Hi, we want our first mobile UV-C disinfection robots working in hospitals this year, with a few pilot wards waiting and about 50 units a year after that. A cleaner drives it into an empty room from a phone, up to 10 m away, and starts an exposure of 15 to 20 minutes. It carries six standard 30 W UV-C tubes (T8, G13 caps, 895 mm long, 26 mm across), because that's what the hospitals stock, and it has to light the room all round without moving. The lamps must go out by themselves if someone walks in, even if the software has hung. We also want an emergency stop and a reading of the UV dose.

Plan on 220 W at 12.8 V, which our charger suits, and three hours of lamp time per charge. It can charge for 16 hours afterwards. Keep it under 520 mm wide, 390 mm front to back and 1,250 mm high, so it passes beside beds and the operator can see over it. Two people must be able to lift it into a van, so 26 kg at most. Floors are smooth and get mopped, with square door sills up to 12.5 mm. A slow 0.25 m/s is plenty. Rooms reach 30 °C, and staff wipe the outside with disinfectant. People will shove the top, and it will sometimes stop dead; nothing may bend or work loose. If the light unit breaks, our field technician should swap it in ten minutes.

A local sheet-metal shop will build it. There's no money for moulds or dies, and one fitter assembles each unit, so no long welding or hand-fitting jobs. I'd like the build cost near €3,000.

# The design

**Loads that size the robot**

1. **Mass.** I start from a budget of 20.5 kg. My estimate by group is higher: sheet metal 8.6, batteries 6, tower 3.7, electrics 2, drives and casters 2.5, so about 23 kg. I use 23 kg, or 226 N, for all loads.
2. **Load cases.** These are a square 12.5 mm sill, a push at the top, a dead stop at full speed, and three hours of lamp heat in a 30 °C room. I take the dead stop as 60 N m at the tower's foot, an estimate to be tested.

**Light on every side, weight near the floor**

3. **A ring of lamps.** A flat bank with a reflector would have to turn to light the whole room. Six upright tubes on a 136 mm circle don't. Neighbours stand 68 mm apart, which leaves 42 mm between the glass. The post in the middle is bare aluminium, which reflects UV-C better than steel does.
4. **A low deck.** The height limit would allow a deck over 270 mm high, with the batteries stacked. That would raise one battery and the whole tower, so both batteries stand on the tray and the deck is at 160 mm. The top plate comes to 1,094 mm and the UV sensor to 1,135 mm.

**Four wheels under a tall tower**

5. **Two driven wheels in front, two casters behind.** One rear caster would be cheaper. But even on a full 520 x 390 mm base, its tipping line passes 90 mm from the post, and 226 x 90 / 1,094 = 19 N at the top would tip it sideways. With two casters the line lies about 185 mm out, and it takes 38 N.
6. **Soft 100 mm tyres.** At the sill a hard wheel needs a friction of tan(arccos(37.5/50)) = 0.88. A foamed tyre wraps over the edge and needs about 0.65, an estimate to be tested. It also gives about 2 mm, which keeps both tyres gripping on uneven floors.
7. **Torque.** Each tyre carries up to 63 N. Climbing takes 63 N x 33 mm = 2.1 N m, against 3.4 N m rated and 5 N m peak. The gearmotor's shaft is rated for 300 N. At 110 rpm the wheels give 0.58 m/s, and the controller limits travel to 0.3 m/s to spare the glass.
8. **Sill runners.** A 50 mm caster would meet the full sill. An acetal runner beside each one, 4 mm off the floor with 16° slopes, slides up first and leaves the caster a 4 mm step.

**A tower that comes off, on a firm seat**

9. **Two bars carry it.** A plate under the deck would lose its middle to the tower's plug, and the inverter stands beside that gap. Instead, two 16 mm aluminium bars run between two steel bridges and load their webs edge on. In a sideways stop each tower screw carries 60 / (2 x 0.0566) = 530 N. The bar's waist then sees 530 x 24.7 / 165 = 79 MPa, and about 84 MPa in the worst diagonal. Even doubled by the notch at its 2 mm root, that stays below the yield point of 240.
10. **Four screws and one plug.** Two guide pins enter the deck 46 mm before the tower seats, and 37 mm before the plug meets its socket. Both pins lie on one side of the axis, so the tower fits only one way round.

**Three hours of light in a closed base**

11. **Two batteries.** 220 W x 3 h = 660 Wh, and two 12.8 V, 30 Ah lithium iron phosphate packs hold 768 Wh. One large pack would block the space under the tower. Two lie ahead of and behind the bridges, balance about the post, and lift straight out.
12. **A separate mains bay.** A 300 W inverter feeds three twin ballasts. These hang under an aluminium shelf, behind two walls and a floor hatch, away from the low-voltage wiring. They lose about 17 W. A 40 mm fan moving an estimated 1.3 L/s holds the air's rise to 17 / (1.3 x 1.2) = 11 K.

**Lamps that go out without software**

13. **Hardware interlock.** A presence sensor sits in each skirt face. The lamp relay holds only while all four report a clear room, so a dead sensor or a pulled plug also puts the lamps out. They can miss a person who keeps still, so a magnetic contact on each door joins them. It slips into a holder glued to the door and reports it shut four times a second by radio. A receiver with its own decoder drops the relay once any one contact has sent no report for half a second, even if the others still do, so a flat battery or a lost link puts the lamps out too. Each robot comes with a contact for every door of its ward's largest room; those not needed stay on the magnets in their case. Once out, the lamps stay out: a latch waits for a fresh start from the phone, even after the stop button is released. The stop button breaks the coil feeds of both relay and contactor. Mirror contacts reveal a welded relay.
14. **Wiring.** Power leads run to fuses behind a small rear hatch. Lamp leads run in grooves and up the post, out of the light. The sensor and aerial leads have a plastic tube of their own. Motor leads have a loop, so a drive can be lowered before it is unplugged.

**A skirt without moulds**

15. **Folded steel.** A moulded or thermoformed cover would look smoother, but its tool would be spread over 50 units a year. Four 1.2 mm panels leaning 15° and a 1.5 mm deck suit the shop and the price. The deck's corner ears lap over the panels. Each side panel has a 96 x 26 mm hand slot. The rear panel's air slots would let a wet cloth drip on the contactor and relay, so a flat 100 x 60 mm baffle stands 8.8 mm behind them. Round its edges air has 320 x 8.8 = 2,816 mm², against 1,096 in the slots.

**Making**

- Tray, bridges, drive brackets, panels and deck: laser-cut and folded steel. Folds replace welding, and clinch nuts give threads in thin sheet.
- Caster plates: 4 mm steel, thick enough to tap.
- Splash baffle: laser-cut from the panels' 1.2 mm steel.
- Shelf, bay walls, floor hatch and battery stops: laser-cut aluminium, left bare. Round the mains bay, the bolts then carry the earth.
- Wheel guards: folded aluminium, powder-coated. Sill runners: cut from acetal plate.
- Foot and top plates: polished 4 mm stainless.
- Post and signal tube: sawn. Flanges: turned and milled. Guide pins: turned. Bearers: milled bar. Foot gasket: cut silicone sponge.
- Cable bush, grip pockets and gauge housing: printed PETG, without tools.
- Bought: lamps, holders, ballasts, inverter, batteries, gearmotors, wheels, casters, switchgear, fan, sensors and door contacts.

**Assembly and service**

1. Build shelf, bay walls, bridges and bearers on the bench, then bolt this core into the tray.
2. Add battery stops, runners, caster plates and switchgear, then the fitted panels and the harness.
3. Strap in the batteries, screw down the inverter and close the deck.
4. Fit each drive from below with four M5 screws. Fit the ballasts through the floor.
5. Lower the wired tower, tighten four M6 screws, and turn in the tubes.

Drives and ballasts come out from below with deck and skirt in place. Batteries need the tower and deck off.

**Check against the brief**

- Six 30 W tubes, light all round: met.
- Size: met as drawn, at 476 x 347 x 1,135 mm, with the side sensors' lenses. That leaves 44 mm of width and 43 mm of depth for larger wheels, guard and folded stabilisers; to be checked with them.
- Mass 26 kg: to be checked. The 23 kg estimate leaves 3 kg for the changes asked for below, and the robot must be weighed with them. The model doesn't have any of these changes yet: it still has the 100 mm drive wheels, and lacks the stabilisers and wire guard. Lifting by the hand slots, which lie below the centre of mass, is to be tried by two people.
- 220 W for three hours: met with new packs. Lamps and logic take (17 + 0.7) x 3 = 53.1 of 60 Ah, or 89%, and driving comes on top. Once they have lost 11% of their capacity, it is missed, so they must be replaced before then.
- Charging in 16 hours: met with the main switch off; even a full 60 Ah / 4 A = 15 h.
- 0.25 m/s: met, at 0.3.
- 12.5 mm sills: torque met, grip to be tested. A wet floor is marginal, so I count it as missed. Larger drive wheels must ease the climb, sized from the grip measured on a wet sill, and the base grows forward with them. The 43 mm of depth left allow wheels of about 140 mm; if those still slip, the sill must get a ramp.
- 30 °C rooms: at least 41 °C round the ballasts; to be tested.
- Dead stops: strength isn't shown throughout. On the 60 N m estimate the waist sees 84 MPa, the bridges' feet 40 and the post 16. But in a forward stop the three M4 screws at the post's foot, 13 mm above its end, may take 60 / 0.013 = 4.6 kN between them. That joint must be worked out before release, and get a deeper socket if it rocks or yields. The bridges' and bearers' screws get thread lock. The tower's four and the post's six don't, so whether they stay tight is to be tested.
- Shoves: missed. Wheels lift from 22 N at the top, and a hard shove can tip the robot onto its bare tubes. Before any robot goes to a ward, it must get stabilisers that clear the sills, hold it against a measured shove and fold in only to pass a bed, while someone steadies it. The tower's joints then take the whole shove, so they must be sized for it too. It also needs a wire guard round the tubes, which opens for changing them and costs some light.
- Lamps out when someone enters: the circuit does it without software. Coverage is to be tested, since such sensors can miss a person who keeps still. The door contacts catch whoever opens a door, but not a person already inside, and one left in its case guards nothing. So the cleaner must search the room and place the contacts before each exposure, and the phone asks for both before it starts. The contacts' radio link is to be tested in the wards before release.
- Emergency stop: met for cutting lamps and drives. There is no brake, so the stopping distance is to be tested.
- Dose reading: to be tested. The sensor sits above the lamps and reads light that the room returns.
- 10 m phone range, ten-minute swap, wiping: to be tested. The skirt's slots still need care with wet cloths, since water can run round the splash baffle, and the inverter's cooling is to be tested with the baffle in place.
- No moulds, dies or welding: met. The fitter's hours are to be tested.
- €3,000: not costed; parts and hours must be priced before release, with the changes above. Folded sheet, printed small parts, bought drives and the lack of a scanner serve it.

Weak spots: a push at the top lifts wheels at 226 x 109 / 1,094 = 22.5 N forward, and at 22 to 28 N backward, as the casters stand. Using the full permitted depth would give only about 27 N, and ballast up to 26 kg about 25 N, so neither is a cure. The tubes have no guard, there is no bumper, and with the motors off only gear friction holds the robot on a level floor. If the stop tests show damage or too long a run, it must get a bumper or brakes.

design.py (build123d, millimetres) builds the pieces and their assembly, and ends with product, the parts list, where each made piece names the folder of its shop programs. Its other words: bodies: what moves as one, the first standing still; joins: how the copies of a body hold; joints: a tree, each at 0 in the pose drawn; holds_by: the pair that keeps a setting, or hand, or load; rolls: how it runs on the floor; cables: drawn only; order: each copy with the way it comes from, and how far; show: about six seconds of the product at work; along: threaded on before the wire is fixed; yearly: how many are made in a year; spec: the ratings, loads, sizes and flows of such a product; drives: what moves each axis. Part 1 of 3:

FILE: design.py
"""UV-C disinfection robot: six 30 W lamps round a post, on a base that travels along Y, with two driven wheels in front and two casters behind."""

import math

from build123d import *


# ---------------------------------------------------------------- Deck and skirt
DECK_L, DECK_W, DECK_Z, DECK_T = 420, 295, 160, 1.5
LEAN = 15  # of all four faces, from upright
EAR_L, EAR_H, EAR_GAP, EAR_RELIEF = 67, 35, 0.8, 1  # two folded ears at each corner of the deck
SKIRT_Z, PANEL_T, SEAM = 55, 1.2, 0.6
FLANGE_W, LONG_FLANGE_L, SHORT_FLANGE_L = 17, 300, 180  # folded in at top and bottom
NARROW_FLANGE_W = 9  # of the front panel, ahead of the tyres
DECK_SCREW_IN, LONG_DECK_SCREWS, SHORT_DECK_SCREWS = 10, (-120, 0, 120), (-55, 55)
RIM_SCREW_IN, LONG_RIM_SCREWS, SHORT_RIM_SCREWS = 9, (-125, -45, 45, 125), (-45, 45)
PIR_Z, PIR_D, PIR_PITCH = 87, 23, 35  # in the middle of each face
PIR_DEPTHS = {"front": 10, "rear": 10, "right": 6, "left": 6}  # along the travel the skirt's edge meets a wall before the lens does
GRIP_Z, GRIP_L, GRIP_H = 124, 96, 26  # hand slot, for four gloved fingers
GRIP_DEPTH, GRIP_RISE, GRIP_BEAD, GRIP_WALL, GRIP_EAR, GRIP_EAR_W, GRIP_PITCH = 35.5, 32.5, 6, 2.5, 3, 18, 112  # pocket behind it
JACK_Y, JACK_Z, JACK_D = -45, 100, 8
VENT_X, VENT_Z, VENT_W, VENT_H, VENT_PITCH, VENTS = 160, 98, 4, 40, 12, 7  # in the rear panel, for the inverter
BAFFLE, BAFFLE_PITCH, BAFFLE_DEPTH = (100, 60), 88, 10  # behind those slots, against splashes
HATCH, HATCH_PITCH, HATCH_WINDOW = (70, 44), 58, (46, 24)  # in the rear panel, over the fuses
STOP_AT, STOP_HOLE, STOP_HEAD_D, STOP_H, STOP_TRAVEL = (180, 116), 22.3, 34, 37, 4  # IEC 60947-5-1 panel hole
TOGGLE_AT, TOGGLE_D, TOGGLE_THROW, TOGGLE_PIVOT = (51, -121), 6, 10, 2

SIN, COS, TAN = (f(math.radians(LEAN)) for f in (math.sin, math.cos, math.tan))
SKIRT_OUT = (DECK_Z - SKIRT_Z) * TAN - (DECK_T + EAR_GAP) / COS
SKIRT_L, SKIRT_W, SKIRT_H = DECK_L + 2 * SKIRT_OUT, DECK_W + 2 * SKIRT_OUT, DECK_Z - DECK_T - SKIRT_Z
TOP_HOLES_IN = SKIRT_OUT + DECK_SCREW_IN
TOP_SETBACK, FOOT_SETBACK = (2 * math.tan(math.radians(45 + way * LEAN / 2)) for way in (-1, 1))  # in thicknesses

# ---------------------------------------------------------------- Charge gauge
GAUGE_X, GAUGE_L, GAUGE_Y, GAUGE_LOW, GAUGE_TOP, GAUGE_WALL = -96, 92, -165, 130, 156, 2
LED_Z, LED_PITCH, LEDS, LED_D, LED_LEGS = 140, 14, 5, 5, 2.54
GAUGE_BOARD_IN, GAUGE_BOARD_FROM, GAUGE_BOARD_TO, GAUGE_BOARD_H = 7, -34, 43, 13
GAUGE_SCREW_Z, GAUGE_SCREW_PITCH, GAUGE_LEAD_X, GAUGE_LEAD_D, GAUGE_HOLE = 149, 56, 38, 3.5, 8

# ---------------------------------------------------------------- Tower: one unit that stands on the closed deck and plugs into the base
LAMPS, LAMP_RING, LAMP_L, LAMP_D, CAP_L, LAMP_PLAY = 6, 68, 895, 26, 14, 1
PIN_D, PIN_L, PIN_PITCH = 2.4, 7, 12.7  # IEC 60061 cap G13
HOLDER_FROM, HOLDER_TO, HOLDER_W, HOLDER_H = 48, 93, 32, 14
HOLDER_SCREW_R, HOLDER_SCREW_PITCH, HOLDER_SINK, HOLDER_INLET = 53, 22, 5.5, 5
STAR_T, STAR_HUB_D, STAR_FILLET = 4, 116, 3
GASKET_T, TOWER_WASHER = 3, (6.4, 12, 2)  # soft closed-cell silicone sponge; washers set its squeeze at a third, which takes 0.7 kN
GASKET_GRIP = 0.96  # its holes, over what they grip
POST_D, POST_WALL = 40, 4
FLANGE_D, FLANGE_T, HUB_D, HUB_H, SOCKET_D, FLANGE_BORE = 95, 8, 53, 32, 40.4, 34
BOLT_CIRCLE, CABLE_HOLE, GROOVE_W, GROOVE_H = 80, 38, 8, 4.5
CROSS_Z, CROSS_ANGLES, CROSS_SINK = 21, (30, 90, 150), 0.5  # three screws draw the post against one side of its socket
UV_ANGLE, UV_R, UV_BALL_D, UV_BALL_Z, UV_H = 180, 68, 22, 25, 41
AERIAL_ANGLE, AERIAL_R, AERIAL_D, AERIAL_H = 60, 55, 27, 16
STEM_D, STEM_L, STEM_LEAD_Z = 8, 3.5, 6.5  # solid M8 x 1 studs that end inside the top plate; the leads leave above it
TUBE_Y, TUBE_D, TUBE_WALL, TUBE_HOLE, TUBE_GROMMET_BORE = 9, 10, 1, 10.3, 4.2  # keeps those two leads from the lamp leads
LAMP_LEAD_D, LEAD_PITCH, LEAD_ROWS = 2.5, 5, (-1.5, -6.5, -11.5)
DOCK, DOCK_WALL, DOCK_H, DOCK_DEPTH, DOCK_PLUG_H, DOCK_FLOAT = (24, 31), 2.5, 19, 9, 24, 0.5  # plug and socket
DOCK_KEY, DOCK_END, PLUG_LEAD_IN, SOCKET_LEAD_IN = 5, 1.5, 1.5, 2  # one corner is cut off; the seated plug stays clear of the socket's floor
BUSH, BUSH_H, BUSH_FLANGE_L, BUSH_FLANGE_T, BUSH_SCREW = (30, 36), 27, 74, 3.5, (30, -11)  # carries the plug
GUIDE_AT, GUIDE_D, GUIDE_L, GUIDE_NOSE, GUIDE_TIP = (7, 35), 8, 52, 8, 3  # two pins on one side of the axis: they find the deck before the plug does, and only one way round
GUIDE_PLAY, SPIGOT_D, SPIGOT_L, SPIGOT_PRESS = {"foot plate": 0.3, "deck": 0.6}, 6, 7.5, 0.03
TOWER_EARTH, EARTH_SLEEVE, EARTH_SLOT = (32, 10), (4.3, 7, 6), (7, 4)  # a steel sleeve takes the tag's screw through bush and gasket

POST_BORE = POST_D - 2 * POST_WALL
FOOT_Z = DECK_Z + TOWER_WASHER[2] + STAR_T
HEAD_Z = FOOT_Z + 2 * HOLDER_H + LAMP_L + LAMP_PLAY
POST_L = HEAD_Z - FOOT_Z - 2 * FLANGE_T
LAMP_ANGLES = [360 / LAMPS * k for k in range(LAMPS)]

# ---------------------------------------------------------------- Tray, bridges and shelf
TRAY_L, TRAY_W, TRAY_Z, TRAY_T, RIM_W = 437, 312, 22, 2, 16
NOTCH_X, NOTCH_Y = 144, 74  # open for the casters
WELL_X, WELL_Y, TRAY_NOSE = (132, 181), (-135, 40), 177  # open for each drive to drop out whole
FLOOR_WINDOW, FLOOR_HATCH, FLOOR_HATCH_PITCH = (214, 62), (244, 70), (230, 40)  # under the ballasts
BRIDGE_Y, BRIDGE_T, BRIDGE_FOOT, BRIDGE_FOOT_L, NECK_L = 54, 2, 22, 254, 96
WEB_X, FRONT_WEB_X, WEB_Z, ARM_X, ARM_Z, TOE_X = 146, 202, 130, 214, 108, 130
FRONT_ARCH, REAR_ARCH = (130, 182, 76), (WEB_X, 194, 66)  # from, to and how high; the front one spans a motor
BRIDGE_SCREW_Y, BRIDGE_SCREWS, TOE_SCREW_Y, TOE_SCREWS, FRONT_TOE_SCREW = 41, (-105, -35, 35, 105), 65, (137, 204), 198
BEARER_W, BEARER_H, BEARER_SIDE = 16, 16, 6  # two bars from web to web carry the tower; their threads lie so far from their left side
WAIST_L, WAIST_DROP, WAIST_ROOT, WAIST_IN, WAIST_ROUND = 39, 6.5, 2, 5, 4.5  # cut down under the cable bush, and in from the left for the inverter's foot
TENON_L, TENON_T, TENON_PLAY = 3, 3.5, 0.25  # at each end of a bearer, through a slot in the web
BEARER_SCREW_DROP, BEARER_THREAD, BEARER_DRILLED = 7.5, 12, 15  # an M5 above each tenon draws the web onto the shoulder
SHELF_Z, SHELF_T, SHELF_X, SHELF_LIP, SHELF_SCREW = 109, 2, 178, 20, (138, 121)  # roofs the mains bay
BAY_X, BAY_PLAY, BAY_TAB, BAY_STUD = 128, 0.5, (18, 22), (119, 39)  # two walls shut the mains bay's ends from floor to shelf
BAY_VENT_W, BAY_VENT_PITCH, BAY_VENTS = 3, 5, (20, 28, 34, 36, 34, 28, 20)  # a round grille in each wall
FAN_SIZE, FAN_T, FAN_PITCH, FAN_BORE, FAN_HUB, FAN_DROP = 40, 10, 32, 38, 20, 1.5  # a 40 mm fan outside the left wall draws air along the ballasts
GROMMET_AT, WEB_GROMMET_AT, GROMMET_HOLE, GROMMET_BORE = (144, 0), (-150, 95), 18, 14  # for the right motor's leads in the shelf, the left one's in the front bridge
MAINS_AT, MAINS_HOLE, MAINS_D = (-23, 0), 10, 5
FLOOR_Z, SHELF_TOP, FAN_Z = TRAY_Z + TRAY_T, SHELF_Z + SHELF_T, SHELF_Z - FAN_DROP - FAN_SIZE / 2
BEARER_TOP, BEARER_SPAN = DECK_Z - DECK_T, 2 * (BRIDGE_Y - BRIDGE_T)
DOCK_PLUG_Z = SHELF_TOP + DOCK_H - DOCK_DEPTH
TUBE_Z = DOCK_PLUG_Z + DOCK_PLUG_H
TUBE_L = HEAD_Z + STAR_T - TUBE_Z

# ---------------------------------------------------------------- Drives, in the front corners; sizes along the axle count from the gearbox's face
AXLE_Y, TRACK, WHEEL_D, WHEEL_W, RIM_D, MOTOR_X = -109, 398, 100, 28, 64, 176
GEARBOX_D, GEARBOX_L, CAN_L, ENCODER_D, ENCODER_L = 42, 46, 66, 36, 12  # behind a bevel head, which is a cube as wide as the gearbox
BOSS_D, BOSS_L, MOTOR_CIRCLE, MOTOR_THREAD = 25, 2, 35, 8  # face of a 42 mm gearbox
SHAFT_D, SHAFT_L, SHOULDER_D, SHOULDER_L, SHAFT_THREAD = 10, 28, 12, 8, 12
KEY_W, KEY_L, KEY_OUT, KEYWAY_OUT = 3, 16, 1.2, 1.4  # DIN 6885 A 3 x 3 x 16
WHEEL_HUB_D, WHEEL_HUB_TO, WHEEL_WEB, WHEEL_WASHER = 22, 28.5, 4, (4.5, 16, 2)
BRACKET_T, BRACKET_WEB, BRACKET_FOOT, BRACKET_EAR = 3, 48, ((127, -152), (186, 56)), (207, 22)  # its foot shuts the tray's opening from below
BRACKET_SCREWS = ((153, -143), (169, -143), (155, 48))  # a fourth goes into the front bridge's toe
GUARD_T, GUARD_L, GUARD_GAP, GUARD_ROOF = 2, 94, 6, 37  # beside and over each tyre
AXLE_Z = WHEEL_D / 2

# ---------------------------------------------------------------- Casters, in the rear corners. Beside each a runner slides up a sill of 12.5, and leaves it a step of 4
CASTER_X, CASTER_Y, CASTER_H, CASTER_TOP, CASTER_TOP_T, CASTER_PITCH = 187, 120, 66, 46, 2.5, 34
ROLLER_D, ROLLER_W, TRAIL = 50, 18, 15
RUNNER_X, RUNNER_T, RUNNER_ENDS, RUNNER_KEEL, RUNNER_SLOPE, RUNNER_ROUND = 137, 12, (-44, 40), 3.5, 16, 12  # along it, sizes count from the swivel's axis
RUNNER_STEP, RUNNER_SCREWS, RUNNER_PILOT = (17, 3.5), (-20, 5), (2.3, 9)  # the step clears a pillar's screw
PLATE_FROM, PLATE_TO, PLATE_T = (130, 57), (212, 151), 4  # over each caster
PILLAR_AF, PILLAR_THREAD, PILLAR_Y = 10, 10, 143
PILLAR_L, PLATE_TOP = CASTER_H - FLOOR_Z - BRIDGE_T, CASTER_H + PLATE_T

# ---------------------------------------------------------------- Electrics
BATTERY, BATTERY_Y = (256, 72, 116), 92  # one ahead of the bridges and one behind; each lifts straight out between bridge and panel
BATTERY_PLUG_AT, BATTERY_PLUG, BATTERY_PLUG_IN, BATTERY_PLUG_GRIP, XT90_PITCH = (109, -4), (24, 20, 10), 6, 0.05, 11
FENCE_Y, FENCE_X, FENCE_T, FENCE_H, FENCE_RETURN, FENCE_FOOT, FENCE_SCREWS = 130, 129.5, 2, 30, 20, 20, (-105, 105)  # battery stop
STRAP_W, STRAP_T, STRAP_PITCH, STRAP_SLOT = 20, 1.5, 160, (3, 23)
INVERTER, INVERTER_X, INVERTER_POLES, POLE_L = (124, 88, 44), -103, ((-157, 124), (-139, 138)), 6
INVERTER_FOOT, INVERTER_PITCH = (146, 36, 2), (135, 22)  # screwed down from above; it lifts out between the bridges, past the left bearer's waist
BALLAST, BALLAST_PITCH, TERMINAL_X, TERMINAL_L, TERMINAL_H = (210, 30, 27), 200, 86, 14, 12
BALLAST_Y, BALLAST_STANDOFF, BALLAST_SPACER = 27, (7.1, 6), (7, 45)  # two hang close under the shelf and one lower between them, all over the floor hatch
FUSES, FUSES_X, FUSES_Z, FUSES_PITCH, FUSES_THREAD = (92, 40, 22), 82, 100, 80, 7  # inside the rear panel
CONTACTOR, CONTACTOR_AT, CONTACTOR_PITCH, POLE_PITCH = (36, 38, 32), (-174, 86), 46, 18
RELAY, RELAY_AT, RELAY_EAR = (30, 28, 28), (-168, 126), 22
RESISTOR, RESISTOR_AT, RESISTOR_HOLE, RESISTOR_LEGS = (10.4, 16.3, 3.2), (-195, 128), 3.2, (5.08, 8)  # JEDEC TO-220; it charges the inverter before the relay closes
FRONT_EARTH_Z, FRONT_EARTHS, REAR_EARTH = 118, {"front": -160, "deck": -173, "left": -186, "right": 186}, (170, 94)
PANEL_EARTHS, DECK_EARTH = {"front": -135, "rear": 135, "right": -75, "left": 75}, (-176, -120)
SHELF_EARTHS = {"inverter": ((-8, -30), 180), "tower": ((30, -39), 90)}  # place, and the way that the tag points
CLIP_X, CLIP_W, CLIP_OFF = 42, 12, 5  # on the side panels
BOARD_T, STANDOFF_L, BOARD_EDGE = 1.6, 8, 5
CONTROLLER, CONTROLLER_AT, CONTROLLER_PITCH, DRIVER, DRIVER_X = (80, 92), (171, 104), (44, 78), (112, 56), 72
CONTROLLER_PLUGS = {  # from the middle of the board
    "pir front": (-10, -39), "toggle": (3, -39), "inverter": (13, -39), "uv": (-21, -30), "gauge": (-5, -30), "front battery": (11, -30), "charge": (35, -28), "pir right": (35, -12),
    "driver": (-35, -18), "rear battery": (-35, 4), "pir left": (-33, 28), "pir rear": (-21, 28), "relay": (-8, 28), "contactor": (6, 28), "supply": (9, 39),
    "stop": (STOP_AT[0] - CONTROLLER_AT[0], STOP_AT[1] - CONTROLLER_AT[1]), "aerial": (-7, -3)}
DRIVER_PLUGS = {"supply": (0, -20), "signals": (17, 22), "left": (-51, 0), "right": (51, 0), "left encoder": (-32, 23), "right encoder": (32, -23)}
XT60_PITCH = 7.2

# ---------------------------------------------------------------- Standard parts, by thread
CLEAR = {3: 3.4, 4: 4.5, 5: 5.5, 6: 6.6}
PITCH = {3: 0.5, 4: 0.7, 5: 0.8, 6: 1}
KEY = {3: 2, 4: 2.5, 5: 3, 6: 4}
BUTTON_HEAD = {3: (5.7, 1.65), 4: (7.6, 2.2), 5: (9.5, 2.75), 6: (10.5, 3.3)}
CAP_HEAD = {3: 5.5, 4: 7, 6: 10}
SUNK_HEAD = {4: 8.96}
LOW_HEAD = {5: (9, 1.5)}  # low enough for the batteries to lift out past it
LOCK_NUT = {3: (5.5, 2.4, 4), 4: (7, 3.2, 5), 6: (10, 5.2, 7)}  # across, hexagon, height
CLINCH = {3: (4.2, 6.3, 1.5), 4: (5.4, 7.9, 2), 5: (6.4, 8.7, 2)}  # hole, body, height
STANDOFF_D, CHAMFER, DRILL_POINT = 4.2, 0.5, 118

UP, DOWN = (Align.CENTER, Align.CENTER, Align.MIN), (Align.CENTER, Align.CENTER, Align.MAX)


# ================================================================ Patterns that pieces and their fasteners share
def polar(r, angle, aside=0):
    c, s = math.cos(math.radians(angle)), math.sin(math.radians(angle))
    return r * c - aside * s, r * s + aside * c


def grid(pitch, at=(0, 0)):
    return [(at[0] + i * pitch[0] / 2, at[1] + j * pitch[1] / 2) for i in (-1, 1) for j in (-1, 1)]


def all_round(xs, ys, half_l, half_w):
    """Places along the front, rear, right and left edge."""
    return [(x, s * half_w) for s in (-1, 1) for x in xs] + [(s * half_l, y) for s in (1, -1) for y in ys]


def slope(z):
    """How far up a panel's face a height above the floor lies."""
    return (z - SKIRT_Z) / COS


def cone(d):
    return d / 2 / math.tan(math.radians(DRILL_POINT / 2))


DECK_HOLES = all_round(LONG_DECK_SCREWS, SHORT_DECK_SCREWS, DECK_L / 2 - DECK_SCREW_IN, DECK_W / 2 - DECK_SCREW_IN)
RIM_HOLES = all_round(LONG_RIM_SCREWS, SHORT_RIM_SCREWS, SKIRT_L / 2 - RIM_SCREW_IN, SKIRT_W / 2 - RIM_SCREW_IN)
TOE_XS = [s * x for s in (1, -1) for x in TOE_SCREWS]
BRIDGE_HOLES = [(x, s * BRIDGE_SCREW_Y) for s in (-1, 1) for x in BRIDGE_SCREWS]
FRONT_TOE_HOLES = [(s * FRONT_TOE_SCREW, -BRIDGE_SCREW_Y) for s in (1, -1)]
DRIVE_NUT_HOLES = [(s * x, y) for s in (1, -1) for x, y in BRACKET_SCREWS]
DRIVE_HOLES = [(s * x, y) for s in (1, -1) for x, y in (*BRACKET_SCREWS, FRONT_TOE_HOLES[0])]
RUNNER_HOLES = [(s * RUNNER_X, CASTER_Y + y) for s in (1, -1) for y in RUNNER_SCREWS]
FLOOR_HOLES = grid(FLOOR_HATCH_PITCH)
FENCE_HOLES = [(x, s * PILLAR_Y) for s in (-1, 1) for x in FENCE_SCREWS]
PILLAR_HOLES = [(s * x, y) for s in (1, -1) for x, y in (*[(x, TOE_SCREW_Y) for x in TOE_SCREWS], (TOE_SCREWS[0], PILLAR_Y))]
CASTER_HOLES = grid((CASTER_PITCH, CASTER_PITCH))
BAY_HOLES = [(i * BAY_STUD[0], j * BAY_STUD[1]) for i in (1, -1) for j in (-1, 1)]
FAN_HOLES = grid((FAN_PITCH, FAN_PITCH))
UPPER_BALLAST_HOLES, LOWER_BALLAST_HOLES = ([(s * BALLAST_PITCH / 2, y) for y in ys for s in (-1, 1)] for ys in ((-BALLAST_Y, BALLAST_Y), (0,)))
INVERTER_HOLES = grid(INVERTER_PITCH, (INVERTER_X, 0))
CONTROLLER_HOLES, DRIVER_HOLES = grid(CONTROLLER_PITCH), grid([size - 2 * BOARD_EDGE for size in DRIVER])
CONTROLLER_STANDOFFS, DRIVER_STANDOFFS = grid(CONTROLLER_PITCH, CONTROLLER_AT), [(DRIVER_X + x, y) for x, y in DRIVER_HOLES]
SWITCHGEAR_HOLES = [*[(CONTACTOR_AT[0] + s * CONTACTOR_PITCH / 2, CONTACTOR_AT[1]) for s in (-1, 1)], (RELAY_AT[0] + RELAY_EAR, RELAY_AT[1])]
PLATE_THREADS = {4: grid((CASTER_PITCH, CASTER_PITCH), (CASTER_X, CASTER_Y)) + [(-x, y) for x, y in SWITCHGEAR_HOLES], 3: [(-RESISTOR_AT[0], RESISTOR_AT[1])]}
TOWER_HOLES = [polar(BOLT_CIRCLE / 2, angle) for angle in (225, 315, 45, 135)]
BEARER_XS, BEARER_HOLES = [x for x, _ in TOWER_HOLES[:2]], [(y, 0) for _, y in TOWER_HOLES[1:3]]
BUSH_HOLES = [(s * BUSH_SCREW[0], s * BUSH_SCREW[1]) for s in (1, -1)]
GUIDE_HOLES = [(GUIDE_AT[0], s * GUIDE_AT[1]) for s in (-1, 1)]
HOLDER_HOLES = [polar(HOLDER_SCREW_R, angle, s * HOLDER_SCREW_PITCH / 2) for angle in LAMP_ANGLES for s in (-1, 1)]
STEM_HOLES = [polar(UV_R, UV_ANGLE), polar(AERIAL_R, AERIAL_ANGLE)]
FOOT_LEADS, HEAD_LEADS = ([(side * out * LEAD_PITCH, LEAD_ROWS[row]) for side, row in ((1, 1), (1, 0), (-1, 0), (-1, 1), (-1, 2), (1, 2))] for out in (1.5, 0.5))  # lamp by lamp
MOTOR_HOLES = [polar(MOTOR_CIRCLE / 2, angle) for angle in range(45, 360, 90)]
LED_XS = [(k - (LEDS - 1) / 2) * LED_PITCH for k in range(LEDS)]
GAUGE_BOARD_HOLES = [(s * 1.5 * LED_PITCH, 0) for s in (-1, 1)]

FACE = Plane((0, 0, 0), x_dir=(1, 0, 0), z_dir=(0, -COS, SIN))  # a panel's outside, from the middle of its lower edge
PIR_HOLES = [(s * PIR_PITCH / 2, slope(PIR_Z)) for s in (-1, 1)]
GRIP_HOLES = [(s * GRIP_PITCH / 2, slope(GRIP_Z)) for s in (-1, 1)]
BAFFLE_HOLES = [(s * BAFFLE_PITCH / 2, 0) for s in (-1, 1)]  # from the middle of the air slots
GAUGE_HOLES = [(GAUGE_X + s * GAUGE_SCREW_PITCH / 2, slope(GAUGE_SCREW_Z)) for s in (-1, 1)]
GAUGE_LEAD_HOLE, JACK_HOLE, FUSES_ON_FACE = (GAUGE_X + GAUGE_LEAD_X, slope(LED_Z)), (JACK_Y, slope(JACK_Z)), (-FUSES_X, slope(FUSES_Z))
FUSES_HOLES, HATCH_HOLES = ([(s * pitch / 2, 0) for s in (-1, 1)] for pitch in (FUSES_PITCH, HATCH_PITCH))

# In a bridge's web: along it, and height above the floor.
SHELF_HOLES = [(s * SHELF_SCREW[0], SHELF_SCREW[1]) for s in (-1, 1)]
NECK_HOLES = [(x, BEARER_TOP - BEARER_SCREW_DROP) for x in BEARER_XS]


# ================================================================ Sketches that several pieces use
def bent(t, *corners):
    """The section of a sheet along its mid-line; every bend has an inside radius of one thickness."""
    points = [Vector(*corner) for corner in corners]
    normals = [Vector(a.Y - b.Y, b.X - a.X).normalized() for a, b in zip(points, points[1:])]
    mitres = [(a + b) * (t / 2 / (1 + a.dot(b))) for a, b in zip(normals[:1] + normals, normals + normals[-1:])]
    left, right = ([p + m * side for p, m in zip(points, mitres)] for side in (1, -1))
    with BuildSketch() as section:
        Polygon(*right, *left[::-1], align=None)
        for k in range(1, len(points) - 1):
            inside, outside = (left[k], right[k]) if normals[k - 1].cross(normals[k]).Z > 0 else (right[k], left[k])
            fillet(section.vertices().sort_by_distance(inside)[0], t)
            fillet(section.vertices().sort_by_distance(outside)[0], 2 * t)
    return section.sketch


def circles(places, d):
    with BuildSketch() as holes:
        with Locations(*places):
            Circle(d / 2)
    return holes.sketch


def half_section(*corners):
    """Radius and height of a turned piece's corners, ready to revolve about Z."""
    with BuildSketch(Plane.XZ) as section:
        with BuildLine():
            Polyline(*corners, close=True)
        make_face()
    return section.sketch


def corners_at(outline, *places):
    return [outline.vertices().sort_by_distance((*place, 0))[0] for place in places]


def star():
    hub = STAR_HUB_D / 2
    with BuildSketch() as outline:
        Circle(hub)
        for angle in LAMP_ANGLES[:LAMPS // 2]:
            SlotOverall(2 * HOLDER_TO, HOLDER_W, rotation=angle)
        fillet([v for v in outline.vertices() if abs(Vector(v).length - hub) < 0.01], STAR_FILLET)
    return outline.sketch


def dock_outline(play=0):
    """The plug's keyed section."""
    with BuildSketch() as outline:
        Rectangle(*[size + play for size in DOCK])
        chamfer(corners_at(outline.sketch_local, (-DOCK[0], DOCK[1])), DOCK_KEY)
    return outline.sketch


def star_plate(*holes):
    """holes: (places, diameter), besides those for the tower's screws and the holders' M3."""
    with BuildPart() as plate:
        with BuildSketch():
            add(star())
            for places, d in ((TOWER_HOLES, CLEAR[6]), (HOLDER_HOLES, 3), *holes):
                add(circles(places, d), mode=Mode.SUBTRACT)
        extrude(amount=STAR_T)
    return plate.part


# ================================================================ Sheet metal
def make_tray():
    t, high = TRAY_T, SKIRT_Z - TRAY_Z
    flat_x, flat_y = (size / 2 - 3 * t for size in (TRAY_L, TRAY_W))
    well = [(WELL_X[0], WELL_Y[0]), (WELL_X[0], WELL_Y[1]), (WELL_X[1], WELL_Y[1]), (WELL_X[1], -BRIDGE_Y)]
    half = [(TRAY_NOSE, -flat_y), (TRAY_NOSE, WELL_Y[0]), *well, (flat_x, -BRIDGE_Y), (flat_x, NOTCH_Y), (NOTCH_X, NOTCH_Y), (NOTCH_X, flat_y)]

    def wall(outside, s):
        mid = s * (outside - t) / 2
        return bent(t, (s * (outside / 2 - 3 * t), t / 2), (mid, t / 2), (mid, high - t / 2), (s * (outside / 2 + RIM_W), high - t / 2))

    with BuildPart() as tray:
        with BuildSketch() as floor:
            Polygon(*half, *[(-x, y) for x, y in half[::-1]], align=None)
            fillet(corners_at(floor.sketch_local, *[(s * x, y) for s in (-1, 1) for x, y in (half[1], *well, half[-2])]), 4)
        extrude(amount=t)
        for s, reach in ((-1, TRAY_NOSE), (1, NOTCH_X)):
            extrude(Plane.YZ * wall(TRAY_W, s), reach, both=True)
            extrude(Plane.XZ.offset(BRIDGE_Y) * wall(TRAY_L, s), BRIDGE_Y + NOTCH_Y, dir=(0, 1, 0))
        with BuildSketch():
            RectangleRounded(*FLOOR_WINDOW, 4)
            with GridLocations(0, 2 * BATTERY_Y, 1, 2), GridLocations(STRAP_PITCH, BATTERY[1] + STRAP_SLOT[0], 2, 2):
                SlotOverall(STRAP_SLOT[1] + STRAP_SLOT[0], STRAP_SLOT[0])
            for places, d in ((RUNNER_HOLES, CLEAR[3]), (RIM_HOLES, CLEAR[4]), (BRIDGE_HOLES + FRONT_TOE_HOLES + FENCE_HOLES + PILLAR_HOLES, CLEAR[5]),
                              (FLOOR_HOLES, CLINCH[4][0]), (DRIVE_NUT_HOLES, CLINCH[5][0])):
                add(circles(places, d))
        extrude(amount=high, mode=Mode.SUBTRACT)
        rim_ends = [e for e in tray.edges().filter_by(Axis.Z) if abs(e.center().X) > TRAY_L / 2 + RIM_W - 0.1 or abs(e.center().Y) > TRAY_W / 2 + RIM_W - 0.1]
        fillet(rim_ends, 4)
    return tray.part


def make_floor_hatch():
    """Bare, so that its screws earth it."""
    with BuildPart() as hatch:
        with BuildSketch():
            RectangleRounded(*FLOOR_HATCH, 4)
            add(circles(FLOOR_HOLES, CLEAR[4]), mode=Mode.SUBTRACT)
        extrude(amount=SHELF_T)
    return hatch.part


def make_hatch():
    with BuildPart() as hatch:
        with BuildSketch():
            RectangleRounded(*HATCH, 4)
            add(circles(HATCH_HOLES, CLEAR[4]), mode=Mode.SUBTRACT)
        extrude(amount=PANEL_T)
    return hatch.part


def make_splash_baffle():
    """Stands between the rear panel's air slots and the switchgear."""
    with BuildPart() as baffle:
        with BuildSketch():
            RectangleRounded(*BAFFLE, 4)
            add(circles(BAFFLE_HOLES, CLEAR[3]), mode=Mode.SUBTRACT)
        extrude(amount=PANEL_T)
    return baffle.part


def ear(length, width):
    """One ear on the edge y = -width / 2 of a deck of that length, at its +X corner."""
    t = DECK_T
    start, bend, low = length / 2 - EAR_L, TOP_SETBACK * t, EAR_H / COS
    corner = -width / 2 + t / 2 / COS - t / 2 * TAN
    face = Plane((0, -width / 2, t), x_dir=FACE.x_dir, z_dir=FACE.z_dir)
    with BuildPart() as part:
        section = bent(t, (-width / 2 + bend + EAR_RELIEF, t / 2), (corner, t / 2), (corner - 2 * bend * SIN, t / 2 - 2 * bend * COS))
        extrude(Plane.YZ.offset(start) * section, EAR_L - bend - EAR_RELIEF, dir=(1, 0, 0))
        with BuildSketch(face) as outline:
            end = length / 2 - t
            Polygon((start, -bend), (start, -low), (end + low * SIN, -low), (end + bend * SIN, -bend), align=None)
            fillet(outline.vertices().group_by(Axis.Y)[0], 2)
        extrude(amount=-t)
    return part.part


def make_deck():
    """Closed on top: the tower's gasket covers the way for its plug and the six holes round it."""
    inset = TOP_SETBACK * DECK_T + EAR_RELIEF
    with BuildPart() as deck:
        add(ear(DECK_L, DECK_W))
        add(mirror(ear(DECK_W, DECK_L), Plane.YZ, mode=Mode.PRIVATE), rotation=(0, 0, 90))
        mirror(about=Plane.YZ)
        mirror(about=Plane.XZ)
        with BuildSketch():
            Rectangle(DECK_L - 2 * inset, DECK_W - 2 * inset)
            RectangleRounded(BUSH_FLANGE_L + 1, BUSH[1] + 1, 3, mode=Mode.SUBTRACT)
            for places, d in ((DECK_HOLES, CLEAR[4]), (TOWER_HOLES, CLEAR[6]), (GUIDE_HOLES, GUIDE_D + GUIDE_PLAY["deck"]), ([DECK_EARTH], 4),
                              ([STOP_AT], STOP_HOLE), ([TOGGLE_AT], TOGGLE_D + 0.3)):
                add(circles(places, d), mode=Mode.SUBTRACT)
        extrude(amount=DECK_T)
    return deck.part


def panel(side):
    """A face of the skirt with its two flanges and its presence sensor's holes. The long faces cover the short ones' edges."""
    t, h, long = PANEL_T, SKIRT_H, side in ("front", "rear")
    half = SKIRT_L / 2 if long else SKIRT_W / 2 - t / COS - SEAM
    foot_l = SKIRT_L - 10 if long else SKIRT_W - 2 * (FLANGE_W + 1)
    low, high = FOOT_SETBACK * t, h / COS - TOP_SETBACK * t
    mid = lambda z: (t / 2 / COS + z * TAN, z)
    with BuildPart() as part:
        with BuildSketch(FACE):
            Polygon((-half + low * SIN, low), (half - low * SIN, low), (half - high * SIN, high), (-half + high * SIN, high), align=None)
            with Locations((0, slope(PIR_Z))):
                Circle((PIR_D + 0.6) / 2, mode=Mode.SUBTRACT)
            add(circles(PIR_HOLES, STANDOFF_D), mode=Mode.SUBTRACT)
        extrude(amount=-t)
        extrude(Plane.YZ * bent(t, (FLANGE_W, t / 2), mid(t / 2), mid(5 * t)), foot_l / 2, both=True)
        extrude(Plane.YZ * bent(t, mid(h - 5 * t), mid(h - t / 2), (h * TAN + FLANGE_W, h - t / 2)), (LONG_FLANGE_L if long else SHORT_FLANGE_L) / 2, both=True)
        rim = circles([(x, RIM_SCREW_IN) for x in (LONG_RIM_SCREWS if long else SHORT_RIM_SCREWS)], CLINCH[4][0])
        extrude(rim, t, mode=Mode.SUBTRACT)
        with BuildSketch(Plane.XY.offset(h)):
            add(circles([(x, TOP_HOLES_IN) for x in (LONG_DECK_SCREWS if long else SHORT_DECK_SCREWS)], CLINCH[4][0]))
            add(circles([(PANEL_EARTHS[side], TOP_HOLES_IN)], 4))
        extrude(amount=-t, mode=Mode.SUBTRACT)
    return part.part


def make_front_panel():
    with BuildPart() as part:
        add(panel("front"))
        with BuildSketch(FACE):
            add(circles(GAUGE_HOLES, CLEAR[3]))
            add(circles([GAUGE_LEAD_HOLE], GAUGE_HOLE))
        extrude(amount=-PANEL_T, mode=Mode.SUBTRACT)
        with BuildSketch(), Locations((0, NARROW_FLANGE_W)), GridLocations(SKIRT_L, 0, 2, 1):
            RectangleRounded(SKIRT_L - 2 * TRAY_NOSE, FLANGE_W, 2, align=(Align.CENTER, Align.MIN))
        extrude(amount=PANEL_T, mode=Mode.SUBTRACT)
    return part.part


def make_rear_panel():
    with BuildPart() as part:
        add(panel("rear"))
        with BuildSketch(FACE):
            with Locations((VENT_X, slope(VENT_Z))), GridLocations(VENT_PITCH, 0, VENTS, 1):
                SlotOverall(VENT_H, VENT_W, rotation=90)
            with Locations((VENT_X, slope(VENT_Z))):
                with Locations(*BAFFLE_HOLES):
                    Circle(STANDOFF_D / 2)
            with Locations(FUSES_ON_FACE):
                RectangleRounded(*HATCH_WINDOW, 2)
                with Locations(*FUSES_HOLES, *HATCH_HOLES):
                    Circle(CLEAR[4] / 2)
        extrude(amount=-PANEL_T, mode=Mode.SUBTRACT)
    return part.part


def side_panel(side, *holes):
    with BuildPart() as part:
        add(panel(side))
        with BuildSketch(FACE):
            with Locations((0, slope(GRIP_Z))):
                SlotOverall(GRIP_L, GRIP_H)
            for places, d in ((GRIP_HOLES, 3), *holes):  # M3 clinch studs
                add(circles(places, d))
        extrude(amount=-PANEL_T, mode=Mode.SUBTRACT)
    return part.part


def make_left_panel():
    return side_panel("left")


def make_right_panel():
    return side_panel("right", ([JACK_HOLE], JACK_D + 0.3))


def bridge(arch, web_x, toe_to, toes, toe_holes, toe_d, hand, *holes):
    """A wall across the tray whose neck carries one end of both tower bearers; at each end an arch leads to a leg.
    Its outside is y = 0. The foot points to +Y, the toes (from, to) reach to y = toe_to. hand: 1 in front, -1 behind. holes: (places in the web, diameter)."""
    t, (arch_x, leg_x, arch_z) = BRIDGE_T, arch
    web, low, neck = Plane.XZ.shift_origin((0, 0, -FLOOR_Z)), FLOOR_Z + 3 * t, NECK_L / 2
    half = [(arch_x, low), (arch_x, arch_z), (leg_x, arch_z), (leg_x, low), (ARM_X, low), (ARM_X, ARM_Z), (web_x, ARM_Z), (web_x, WEB_Z), (neck, WEB_Z), (neck, BEARER_TOP)]
    with BuildPart() as part:
        with BuildSketch(web) as outline:
            Polygon(*half, *[(-x, z) for x, z in half[::-1]], align=None)
            fillet(corners_at(outline.sketch_local, *[(s * x, z) for s in (-1, 1) for x, z in (half[1], half[2], half[5], half[7], half[8], half[9])]), 5)
            for places, d in ((SHELF_HOLES, CLEAR[4]), (NECK_HOLES, CLEAR[5]), *holes):
                add(circles(places, d), mode=Mode.SUBTRACT)
            with Locations(*[(hand * (x - BEARER_SIDE + BEARER_W / 2), BEARER_TOP - BEARER_H + TENON_T / 2) for x in BEARER_XS]):
                Rectangle(BEARER_W + TENON_PLAY, TENON_T + TENON_PLAY, mode=Mode.SUBTRACT)
        extrude(amount=-t)
        extrude(Plane.YZ * bent(t, (BRIDGE_FOOT, t / 2), (t / 2, t / 2), (t / 2, 3 * t)), BRIDGE_FOOT_L / 2, both=True)
        toe = bent(t, (toe_to, t / 2), (t / 2, t / 2), (t / 2, 3 * t))
        for start, end in toes:
            for s in (-1, 1):
                extrude(Plane.YZ.offset(s * start) * toe, end - start, dir=(s, 0, 0))
        with BuildSketch():
            add(circles([(x, BRIDGE_Y - BRIDGE_SCREW_Y) for x in BRIDGE_SCREWS], CLINCH[5][0]))
            add(circles([(x, BRIDGE_Y + y) for x, y in toe_holes], toe_d))
        extrude(amount=t, mode=Mode.SUBTRACT)
    return part.part


def make_front_bridge():
    """Its legs shut the wheel wells behind the tyres, and each stands on a drive bracket's ear."""
    studs = [(x, FRONT_EARTH_Z) for x in FRONT_EARTHS.values()]
    return bridge(FRONT_ARCH, FRONT_WEB_X, BRIDGE_FOOT, [(FRONT_ARCH[1], ARM_X)], FRONT_TOE_HOLES, CLINCH[5][0], 1, (studs, 4), ([WEB_GROMMET_AT], GROMMET_HOLE))


def make_rear_bridge():
    toes = [(TOE_X, REAR_ARCH[0]), (REAR_ARCH[1], ARM_X)]
    return bridge(REAR_ARCH, WEB_X, BRIDGE_Y - NOTCH_Y, toes, [(x, -TOE_SCREW_Y) for x in TOE_XS], CLEAR[5], -1, ([REAR_EARTH], 4))


def make_shelf():
    """Ties the bridges together. The ballasts hang under it; inverter, tower socket and motor driver stand on it."""
    t, half = SHELF_T, BRIDGE_Y - BRIDGE_T
    side, relief = half - t / 2, 1.5 * t
    studs = [*BAY_HOLES, *LOWER_BALLAST_HOLES, *[at for at, _ in SHELF_EARTHS.values()]]
    with BuildPart() as shelf:
        extrude(Plane.YZ * bent(t, (-side, SHELF_LIP), (-side, t / 2), (side, t / 2), (side, SHELF_LIP)), WEB_X, both=True)
        fillet(shelf.edges().filter_by(Axis.Y).group_by(Axis.Z)[-1], 3)
        with BuildSketch():
            Rectangle(2 * (WEB_X + 2 * relief), 2 * (half - 3 * t))
            with GridLocations(SHELF_X + WEB_X + relief, 0, 2, 1):
                RectangleRounded(SHELF_X - WEB_X - relief, 2 * half, 2)
        extrude(amount=t)
        with BuildSketch():
            Rectangle(*[size + 2 * DOCK_FLOAT for size in DOCK])
            for places, d in (([GROMMET_AT], GROMMET_HOLE), ([MAINS_AT], MAINS_HOLE), (INVERTER_HOLES, CLINCH[4][0]), (DRIVER_STANDOFFS, STANDOFF_D),
                              (UPPER_BALLAST_HOLES, BALLAST_STANDOFF[0]), (studs, 4)):
                add(circles(places, d))
        extrude(amount=t, mode=Mode.SUBTRACT)
        extrude(Plane.XZ * circles([(x, z - SHELF_Z) for x, z in SHELF_HOLES], CLINCH[4][0]), half, both=True, mode=Mode.SUBTRACT)
    return shelf.part


def make_bay_wall():
    """Hangs under the shelf by two tabs. Its origin lies on the shelf's underside, in the wall's inner face."""
    t, low, length = SHELF_T, FLOOR_Z + BAY_PLAY - SHELF_Z, 2 * (BRIDGE_Y - BRIDGE_T - BAY_PLAY)
    with BuildPart() as part:
        with BuildSketch(Plane.YZ) as wall:
            with Locations((0, low)):
                Rectangle(length, -low - 3 * t, align=(Align.CENTER, Align.MIN))
                Rectangle(length - 2 * (BAY_TAB[1] + t), -low - BAY_PLAY, align=(Align.CENTER, Align.MIN))
            fillet(wall.vertices().group_by(Axis.Y)[0], t)
            for k, high in enumerate(BAY_VENTS):
                with Locations(((k - len(BAY_VENTS) // 2) * BAY_VENT_PITCH, FAN_Z - SHELF_Z)):
                    SlotOverall(high, BAY_VENT_W, rotation=90, mode=Mode.SUBTRACT)
            add(circles([(x, y + FAN_Z - SHELF_Z) for x, y in FAN_HOLES], CLINCH[3][0]), mode=Mode.SUBTRACT)
        extrude(amount=t)
        tab = bent(t, (t / 2, -3 * t), (t / 2, -t / 2), (t - BAY_TAB[0], -t / 2))
        for s in (-1, 1):
            extrude(Plane.XZ.offset(s * length / 2) * tab, BAY_TAB[1], dir=(0, s, 0))
        extrude(circles([(x - BAY_X, y) for x, y in BAY_HOLES[:2]], CLEAR[4]), -t, mode=Mode.SUBTRACT)
    return part.part


def make_wheel_guard():
    """The motor's screws clamp it to the bracket. Its origin lies on the axle, in the guard's inner face."""
    t, low, roof = GUARD_T, TRAY_Z + 1 - AXLE_Z, WHEEL_D / 2 + GUARD_GAP + GUARD_T / 2
    with BuildPart() as guard:
        extrude(Plane.XZ * bent(t, (t / 2, low), (t / 2, roof), (GUARD_ROOF, roof)), GUARD_L / 2, both=True)
        fillet(guard.edges().filter_by(Axis.X).group_by(Axis.Z)[0] + guard.edges().filter_by(Axis.Z).group_by(Axis.X)[-1], 5)
        with BuildSketch(Plane.YZ):
            Circle(SHOULDER_D / 2 + 1)
            add(circles(MOTOR_HOLES, CLEAR[4]))
        extrude(amount=t, mode=Mode.SUBTRACT)
    return guard.part


def make_battery_stop():
    """Fences a battery in against its bridge. The inside of its wall is y = 0; its foot points away from the battery."""
    t, flat, foot_end = FENCE_T, FENCE_X - FENCE_T, NOTCH_X
    corner = FENCE_X + t / 2
    with BuildPart() as fence:
        extrude(Plane.XY.offset(3 * t) * bent(t, (-corner, -FENCE_RETURN), (-corner, t / 2), (corner, t / 2), (corner, -FENCE_RETURN)), FENCE_H - 3 * t, dir=(0, 0, 1))
        fillet(fence.edges().filter_by(Axis.X).group_by(Axis.Y)[0], 3)
        extrude(Plane.YZ * bent(t, (t / 2, 3 * t), (t / 2, t / 2), (4 * t, t / 2)), flat - t, both=True)
        with BuildSketch():
            with Locations((0, 3 * t)):
                RectangleRounded(2 * foot_end, FENCE_FOOT - 3 * t, 2, align=(Align.CENTER, Align.MIN))
            add(circles([(x, PILLAR_Y - FENCE_Y) for x in FENCE_SCREWS], CLINCH[5][0]), mode=Mode.SUBTRACT)
            add(circles([(s * TOE_SCREWS[0], PILLAR_Y - FENCE_Y) for s in (-1, 1)], CLEAR[5]), mode=Mode.SUBTRACT)
        extrude(amount=t)
    return fence.part


def make_right_drive_bracket():
    """Its foot lies under the tray, at z = 0. The web for the gearbox is folded up through the tray's opening, between two reliefs."""
    t, ((left, front), (right, rear)), (ear_x, ear_w) = BRACKET_T, BRACKET_FOOT, BRACKET_EAR
    edge, fold, axle = MOTOR_X + t + GUARD_T, MOTOR_X - 2 * t, AXLE_Z - TRAY_Z
    ear_from, ear_to = (-BRIDGE_SCREW_Y + s * ear_w / 2 for s in (-1, 1))
    with BuildPart() as bracket:
        with BuildSketch() as foot:
            Polygon((left, front), (edge, front), (edge, ear_from), (ear_x, ear_from), (ear_x, ear_to), (right, ear_to), (right, rear), (left, rear), align=None)
            fillet(foot.vertices(), 4)
            with Locations((fold, AXLE_Y)):
                Rectangle(edge, BRACKET_WEB + 2 * t, align=(Align.MIN, Align.CENTER), mode=Mode.SUBTRACT)
            add(circles(DRIVE_HOLES[:4], CLEAR[5]), mode=Mode.SUBTRACT)
        extrude(amount=-t)
        web = bent(t, (fold, -t / 2), (MOTOR_X + t / 2, -t / 2), (MOTOR_X + t / 2, axle + BRACKET_WEB / 2))
        extrude(Plane.XZ.offset(-AXLE_Y) * web, BRACKET_WEB / 2, both=True)
        fillet(bracket.edges().filter_by(Axis.X).group_by(Axis.Z)[-1], 6)
        with BuildSketch(Plane.YZ.offset(MOTOR_X).shift_origin((MOTOR_X, AXLE_Y, axle))):
            Circle((BOSS_D + 0.3) / 2)
            add(circles(MOTOR_HOLES, CLEAR[4]))
        extrude(amount=t, mode=Mode.SUBTRACT)
    return bracket.part


def make_left_drive_bracket():
    with BuildPart() as bracket:
        add(make_right_drive_bracket())
        mirror(about=Plane.YZ, mode=Mode.REPLACE)
    return bracket.part

def make_sill_runner():
    """X runs to the rear and Y up, from the tray's underside; the keel lies at x = 0."""
    (front, rear), (step, drop), (pilot, deep) = RUNNER_ENDS, RUNNER_STEP, RUNNER_PILOT
    keel, rise = RUNNER_KEEL - TRAY_Z, math.tan(math.radians(RUNNER_SLOPE))
    drilled = half_section((0, 0), (pilot / 2, 0), (pilot / 2, deep), (0, deep + cone(pilot)))
    with BuildPart() as runner:
        with BuildSketch():
            Polygon((front, 0), (front, keel - front * rise), (0, keel), (rear, keel + rear * rise), (rear, -drop), (step, -drop), (step, 0), align=None)
        extrude(amount=RUNNER_T)
        fillet(runner.edges().filter_by(Axis.Z).sort_by(Axis.Y)[0], RUNNER_ROUND)
        with Locations(*[Location((x, 0, RUNNER_T / 2), (90, 0, 0)) for x in RUNNER_SCREWS]):
            add(revolve(drilled, Axis.Z, mode=Mode.PRIVATE), mode=Mode.SUBTRACT)
    return runner.part


def make_rear_caster_plate():
    """As it lies on the right, under the controller. Turned over it is the left one, under contactor and relay."""
    with BuildPart() as plate:
        with BuildSketch():
            with Locations(PLATE_FROM):
                RectangleRounded(PLATE_TO[0] - PLATE_FROM[0], PLATE_TO[1] - PLATE_FROM[1], 5, align=Align.MIN)
            for places, d in ((PILLAR_HOLES[:3], CLEAR[5]), (CONTROLLER_STANDOFFS, STANDOFF_D), *[(places, d) for d, places in PLATE_THREADS.items()]):  # the last: M4 and M3
                add(circles(places, d), mode=Mode.SUBTRACT)
        extrude(amount=PLATE_T)
    return plate.part


def make_foot_plate():
    return star_plate(([(0, 0)], CABLE_HOLE), ([*BUSH_HOLES, TOWER_EARTH], CLEAR[4]), (GUIDE_HOLES, GUIDE_D + GUIDE_PLAY["foot plate"]))


def make_top_plate():
    return star_plate((STEM_HOLES, STEM_D), ([(0, TUBE_Y)], TUBE_HOLE))  # the stems: M8 x 1


def make_foot_gasket():
    """Seals the tower to the deck, and grips all that passes through it."""
    with BuildPart() as gasket:
        with BuildSketch():
            add(star())
            for places, d in ((TOWER_HOLES + BUSH_HOLES, TOWER_WASHER[1]), (GUIDE_HOLES, GUIDE_D), ([TOWER_EARTH], EARTH_SLEEVE[1]),
                              (FOOT_LEADS + HEAD_LEADS, LAMP_LEAD_D), ([(0, TUBE_Y)], TUBE_D)):
                add(circles(places, round(GASKET_GRIP * d, 1)), mode=Mode.SUBTRACT)
        extrude(amount=GASKET_T)
    return gasket.part


# ================================================================ Sawn, turned and milled pieces
def radial(angle, r, z):
    """A place on a round face, with Z pointing out of it."""
    return Plane((*polar(r, angle), z), x_dir=(0, 0, 1), z_dir=(*polar(1, angle), 0)).location


POST_HOLES = [(angle, CROSS_Z - FLANGE_T) for angle in CROSS_ANGLES] + [(-angle, POST_L - CROSS_Z + FLANGE_T) for angle in CROSS_ANGLES]


def make_post():
    with BuildPart() as post:
        with BuildSketch():
            Circle(POST_D / 2)
            Circle(POST_BORE / 2, mode=Mode.SUBTRACT)
        extrude(amount=POST_L)
        with Locations(*[radial(angle, POST_D / 2, z) for angle, z in POST_HOLES]):
            Hole(2, 2 * POST_WALL)  # M4
    return post.part


def make_post_flange():
    c, rim, hub, socket, bore = CHAMFER, FLANGE_D / 2, HUB_D / 2, SOCKET_D / 2, FLANGE_BORE / 2
    with BuildPart() as flange:
        revolve(half_section(
            (bore + 1, 0), (rim - c, 0), (rim, c), (rim, FLANGE_T - c), (rim - c, FLANGE_T), (hub, FLANGE_T), (hub, HUB_H - 1), (hub - 1, HUB_H),
            (socket + 1, HUB_H), (socket, HUB_H - 1), (socket, FLANGE_T), (bore, FLANGE_T), (bore, 1)), Axis.Z)
        fillet([e for e in flange.edges().filter_by(GeomType.CIRCLE).filter_by_position(Axis.Z, FLANGE_T, FLANGE_T) if abs(e.radius - hub) < 0.01], 1)
        with BuildSketch():  # a groove for the lead of each lamp holder
            for angle in LAMP_ANGLES[:LAMPS // 2]:
                Rectangle(2 * FLANGE_D, GROOVE_W, rotation=angle)
        extrude(amount=GROOVE_H, mode=Mode.SUBTRACT)
        with Locations(*TOWER_HOLES):
            Hole(CLEAR[6] / 2)
        with Locations(*BUSH_HOLES, TOWER_EARTH):
            Hole(2)  # M4
        with Locations(*[Pos(x, y) * Rot(180, 0, 0) for x, y in GUIDE_HOLES]):
            CounterSinkHole(SPIGOT_D / 2, SPIGOT_D / 2 + c, FLANGE_T, 90)
        with Locations(*[radial(angle, hub, CROSS_Z) for angle in CROSS_ANGLES]):
            CounterSinkHole(CLEAR[4] / 2, SUNK_HEAD[4] / 2 + CROSS_SINK, hub - bore, 90)
    return flange.part


def make_tower_bearer():
    """Takes two of the tower's screws and hands their load to both webs, edge on. X runs along it and Y to the right; the origin lies between the two threads, under the deck."""
    c, shoulder, left, core = CHAMFER, BEARER_SPAN / 2, -BEARER_SIDE, 5 - PITCH[5]
    tapped = half_section((0, 0), (2.5, 0), (2.5, BEARER_THREAD), (core / 2, BEARER_THREAD), (core / 2, BEARER_DRILLED), (0, BEARER_DRILLED + cone(core)))  # M5
    with BuildPart() as bearer:
        with BuildSketch() as plan:
            with Locations((0, left)):
                Rectangle(BEARER_SPAN + 2 * TENON_L, BEARER_W, align=(Align.CENTER, Align.MIN))
                Rectangle(WAIST_L, 2 * WAIST_IN, mode=Mode.SUBTRACT)
            fillet(corners_at(plan.sketch_local, *[(s * WAIST_L / 2, left + WAIST_IN) for s in (-1, 1)]), WAIST_ROUND)
        extrude(amount=-BEARER_H)
        with BuildSketch(Plane.XZ):
            RectangleRounded(WAIST_L, 2 * WAIST_DROP, WAIST_ROOT)
            with GridLocations(BEARER_SPAN + TENON_L, 0, 2, 1):
                Rectangle(TENON_L, 2 * (BEARER_H - TENON_T))
        extrude(amount=BEARER_W, both=True, mode=Mode.SUBTRACT)
        chamfer([edge for end in (0, -1) for edge in bearer.faces().sort_by(Axis.X)[end].edges()], c)
        with Locations(*BEARER_HOLES):
            CounterSinkHole(3, 3 + c, None, 90)  # M6
        with Locations(*[Location((s * shoulder, 0, -BEARER_SCREW_DROP), (0, -s * 90, 0)) for s in (-1, 1)]):
            add(revolve(tapped, Axis.Z, mode=Mode.PRIVATE), mode=Mode.SUBTRACT)
    return bearer.part


def make_ring(bore, outside, thickness):
    with BuildPart() as ring:
        Cylinder(outside / 2, thickness, align=UP)
        Hole(bore / 2)
    return ring.part


def make_signal_tube():
    return make_ring(TUBE_D - 2 * TUBE_WALL, TUBE_D, TUBE_L)


def make_guide_pin():
    """Its spigot is pressed into the lower flange up to the shoulder, z = 0."""
    c, r, spigot = CHAMFER, GUIDE_D / 2, (SPIGOT_D + SPIGOT_PRESS) / 2
    with BuildPart() as pin:
        revolve(half_section(
            (0, -GUIDE_L), (GUIDE_TIP / 2, -GUIDE_L), (r, GUIDE_NOSE - GUIDE_L), (r, 0), (spigot, 0), (spigot, SPIGOT_L - c), (spigot - c, SPIGOT_L), (0, SPIGOT_L)), Axis.Z)
    return pin.part


# ================================================================ Printed pieces
def make_gauge_housing():
    """Its front is y = 0, with the middle LED at the origin; the back leans with the panel."""
    w, low, top = GAUGE_WALL, GAUGE_LOW - LED_Z, GAUGE_TOP - LED_Z
    back = Plane((-GAUGE_X, -SKIRT_W / 2 - GAUGE_Y, SKIRT_Z - LED_Z), x_dir=FACE.x_dir, z_dir=FACE.z_dir)
    deep = 2 * (GAUGE_TOP - GAUGE_LOW)
    with BuildPart() as housing:
        with BuildSketch(Plane.XZ), Locations((0, (low + top) / 2)):
            RectangleRounded(GAUGE_L, top - low, w)
        extrude(amount=-deep)
        chamfer(housing.faces().sort_by(Axis.Y)[0].edges(), CHAMFER)
        with BuildSketch(Plane.XZ.offset(-w)):
            with Locations((0, (low + top) / 2)):
                Rectangle(GAUGE_L - 2 * w, top - low - 2 * w)
            with Locations((0, top)), GridLocations(GAUGE_SCREW_PITCH, 0, 2, 1):  # bosses for the panel's screws
                Rectangle(8, 2 * (top - GAUGE_BOARD_H / 2 - 0.3), mode=Mode.SUBTRACT)
        extrude(amount=-deep, mode=Mode.SUBTRACT)
        with BuildSketch(back), Locations((GAUGE_X, slope(LED_Z))):
            Rectangle(2 * GAUGE_L, 2 * deep)
        extrude(amount=-deep, mode=Mode.SUBTRACT)
        extrude(Plane.XZ.offset(-w) * circles(GAUGE_BOARD_HOLES, 5.5), w - GAUGE_BOARD_IN)
        extrude(Plane.XZ.offset(-GAUGE_BOARD_IN) * circles(GAUGE_BOARD_HOLES, 1.7), GAUGE_BOARD_IN - 1.4, mode=Mode.SUBTRACT)
        extrude(Plane.XZ * circles([(x, 0) for x in LED_XS], LED_D + 0.4), -w, mode=Mode.SUBTRACT)
        extrude(back * circles(GAUGE_HOLES, 2.3), 10, mode=Mode.SUBTRACT)
    return housing.part


def make_cable_bush():
    """Hangs under the tower's foot and carries its plug. Its two screws keep flange, foot plate and gasket together when the tower is lifted off."""
    seat = TUBE_Z - DECK_Z
    with BuildPart() as bush:
        with BuildSketch():
            RectangleRounded(BUSH_FLANGE_L, BUSH[1], 3)
            add(circles(BUSH_HOLES, CLEAR[4]), mode=Mode.SUBTRACT)
            add(circles([TOWER_EARTH], EARTH_SLEEVE[1] + 0.4), mode=Mode.SUBTRACT)
        extrude(amount=-BUSH_FLANGE_T)
        with BuildSketch():
            RectangleRounded(*BUSH, 3)
        extrude(amount=-BUSH_H)
        with BuildSketch():
            with Locations((0, LEAD_ROWS[1])):
                RectangleRounded(4 * LEAD_PITCH, 3 * LEAD_PITCH, 2)
            add(circles([(0, TUBE_Y)], TUBE_HOLE))
        extrude(amount=seat, mode=Mode.SUBTRACT)
        with BuildSketch(Plane.XY.offset(seat)), Locations((EARTH_SLOT[0], TOWER_EARTH[1])):  # the earth wire's way
            Rectangle(BUSH[0], EARTH_SLOT[1], align=(Align.MIN, Align.CENTER))
        extrude(amount=-seat - BUSH_FLANGE_T, mode=Mode.SUBTRACT)
        extrude(Plane.XY.offset(seat) * dock_outline(0.4), -BUSH_H, mode=Mode.SUBTRACT)
    return bush.part


def make_grip_pocket():
    """Closes the hand slot from inside. It rises behind the panel, so that the fingers hook over a round bead. Y runs up the panel, Z inward."""
    w, floor, lip = GRIP_WALL, -GRIP_H / 2 * COS - 0.5, GRIP_H / 2 + 0.5

    def section(low, high, depth):
        """Floor and roof are level, the back is upright."""
        return (low / COS, 0), *[(depth * SIN + z * COS, depth * COS - z * SIN) for z in (low, high)], (high / COS, 0)

    with BuildPart() as pocket:
        with BuildSketch():
            RectangleRounded(GRIP_PITCH + 12, GRIP_EAR_W, 5)
            add(circles([(x, 0) for x, _ in GRIP_HOLES], CLEAR[3] + 0.2), mode=Mode.SUBTRACT)
        extrude(amount=GRIP_EAR)
        with BuildSketch(Plane.YZ):
            Polygon(*section(floor - w, GRIP_RISE, GRIP_DEPTH), align=None)
        extrude(amount=GRIP_L / 2 + w, both=True)
        with BuildSketch(Plane.YZ) as room:
            Polygon(*section(floor, GRIP_RISE - w, GRIP_DEPTH - w), align=None)
            fillet(room.vertices().sort_by(Axis.Y)[-2:], 5)
            with Locations((lip, 0)):
                Rectangle(GRIP_RISE, w, align=Align.MIN, mode=Mode.SUBTRACT)
                with Locations((GRIP_BEAD / 2, 0)):
                    Rectangle(GRIP_BEAD, GRIP_BEAD, mode=Mode.SUBTRACT)
                with Locations((GRIP_BEAD / 2, GRIP_BEAD / 2)):
                    Circle(GRIP_BEAD / 2, mode=Mode.SUBTRACT)
        extrude(amount=GRIP_L / 2, both=True, mode=Mode.SUBTRACT)
    return pocket.part


# ================================================================ Circuit boards, bare
def board(size, holes):
    with BuildPart() as part:
        with BuildSketch():
            Rectangle(*size)
            add(circles(holes, 3.2), mode=Mode.SUBTRACT)
        extrude(amount=BOARD_T)
    return part.part


def make_controller_board():
    return board(CONTROLLER, CONTROLLER_HOLES)


def make_driver_board():
    return board(DRIVER, DRIVER_HOLES)
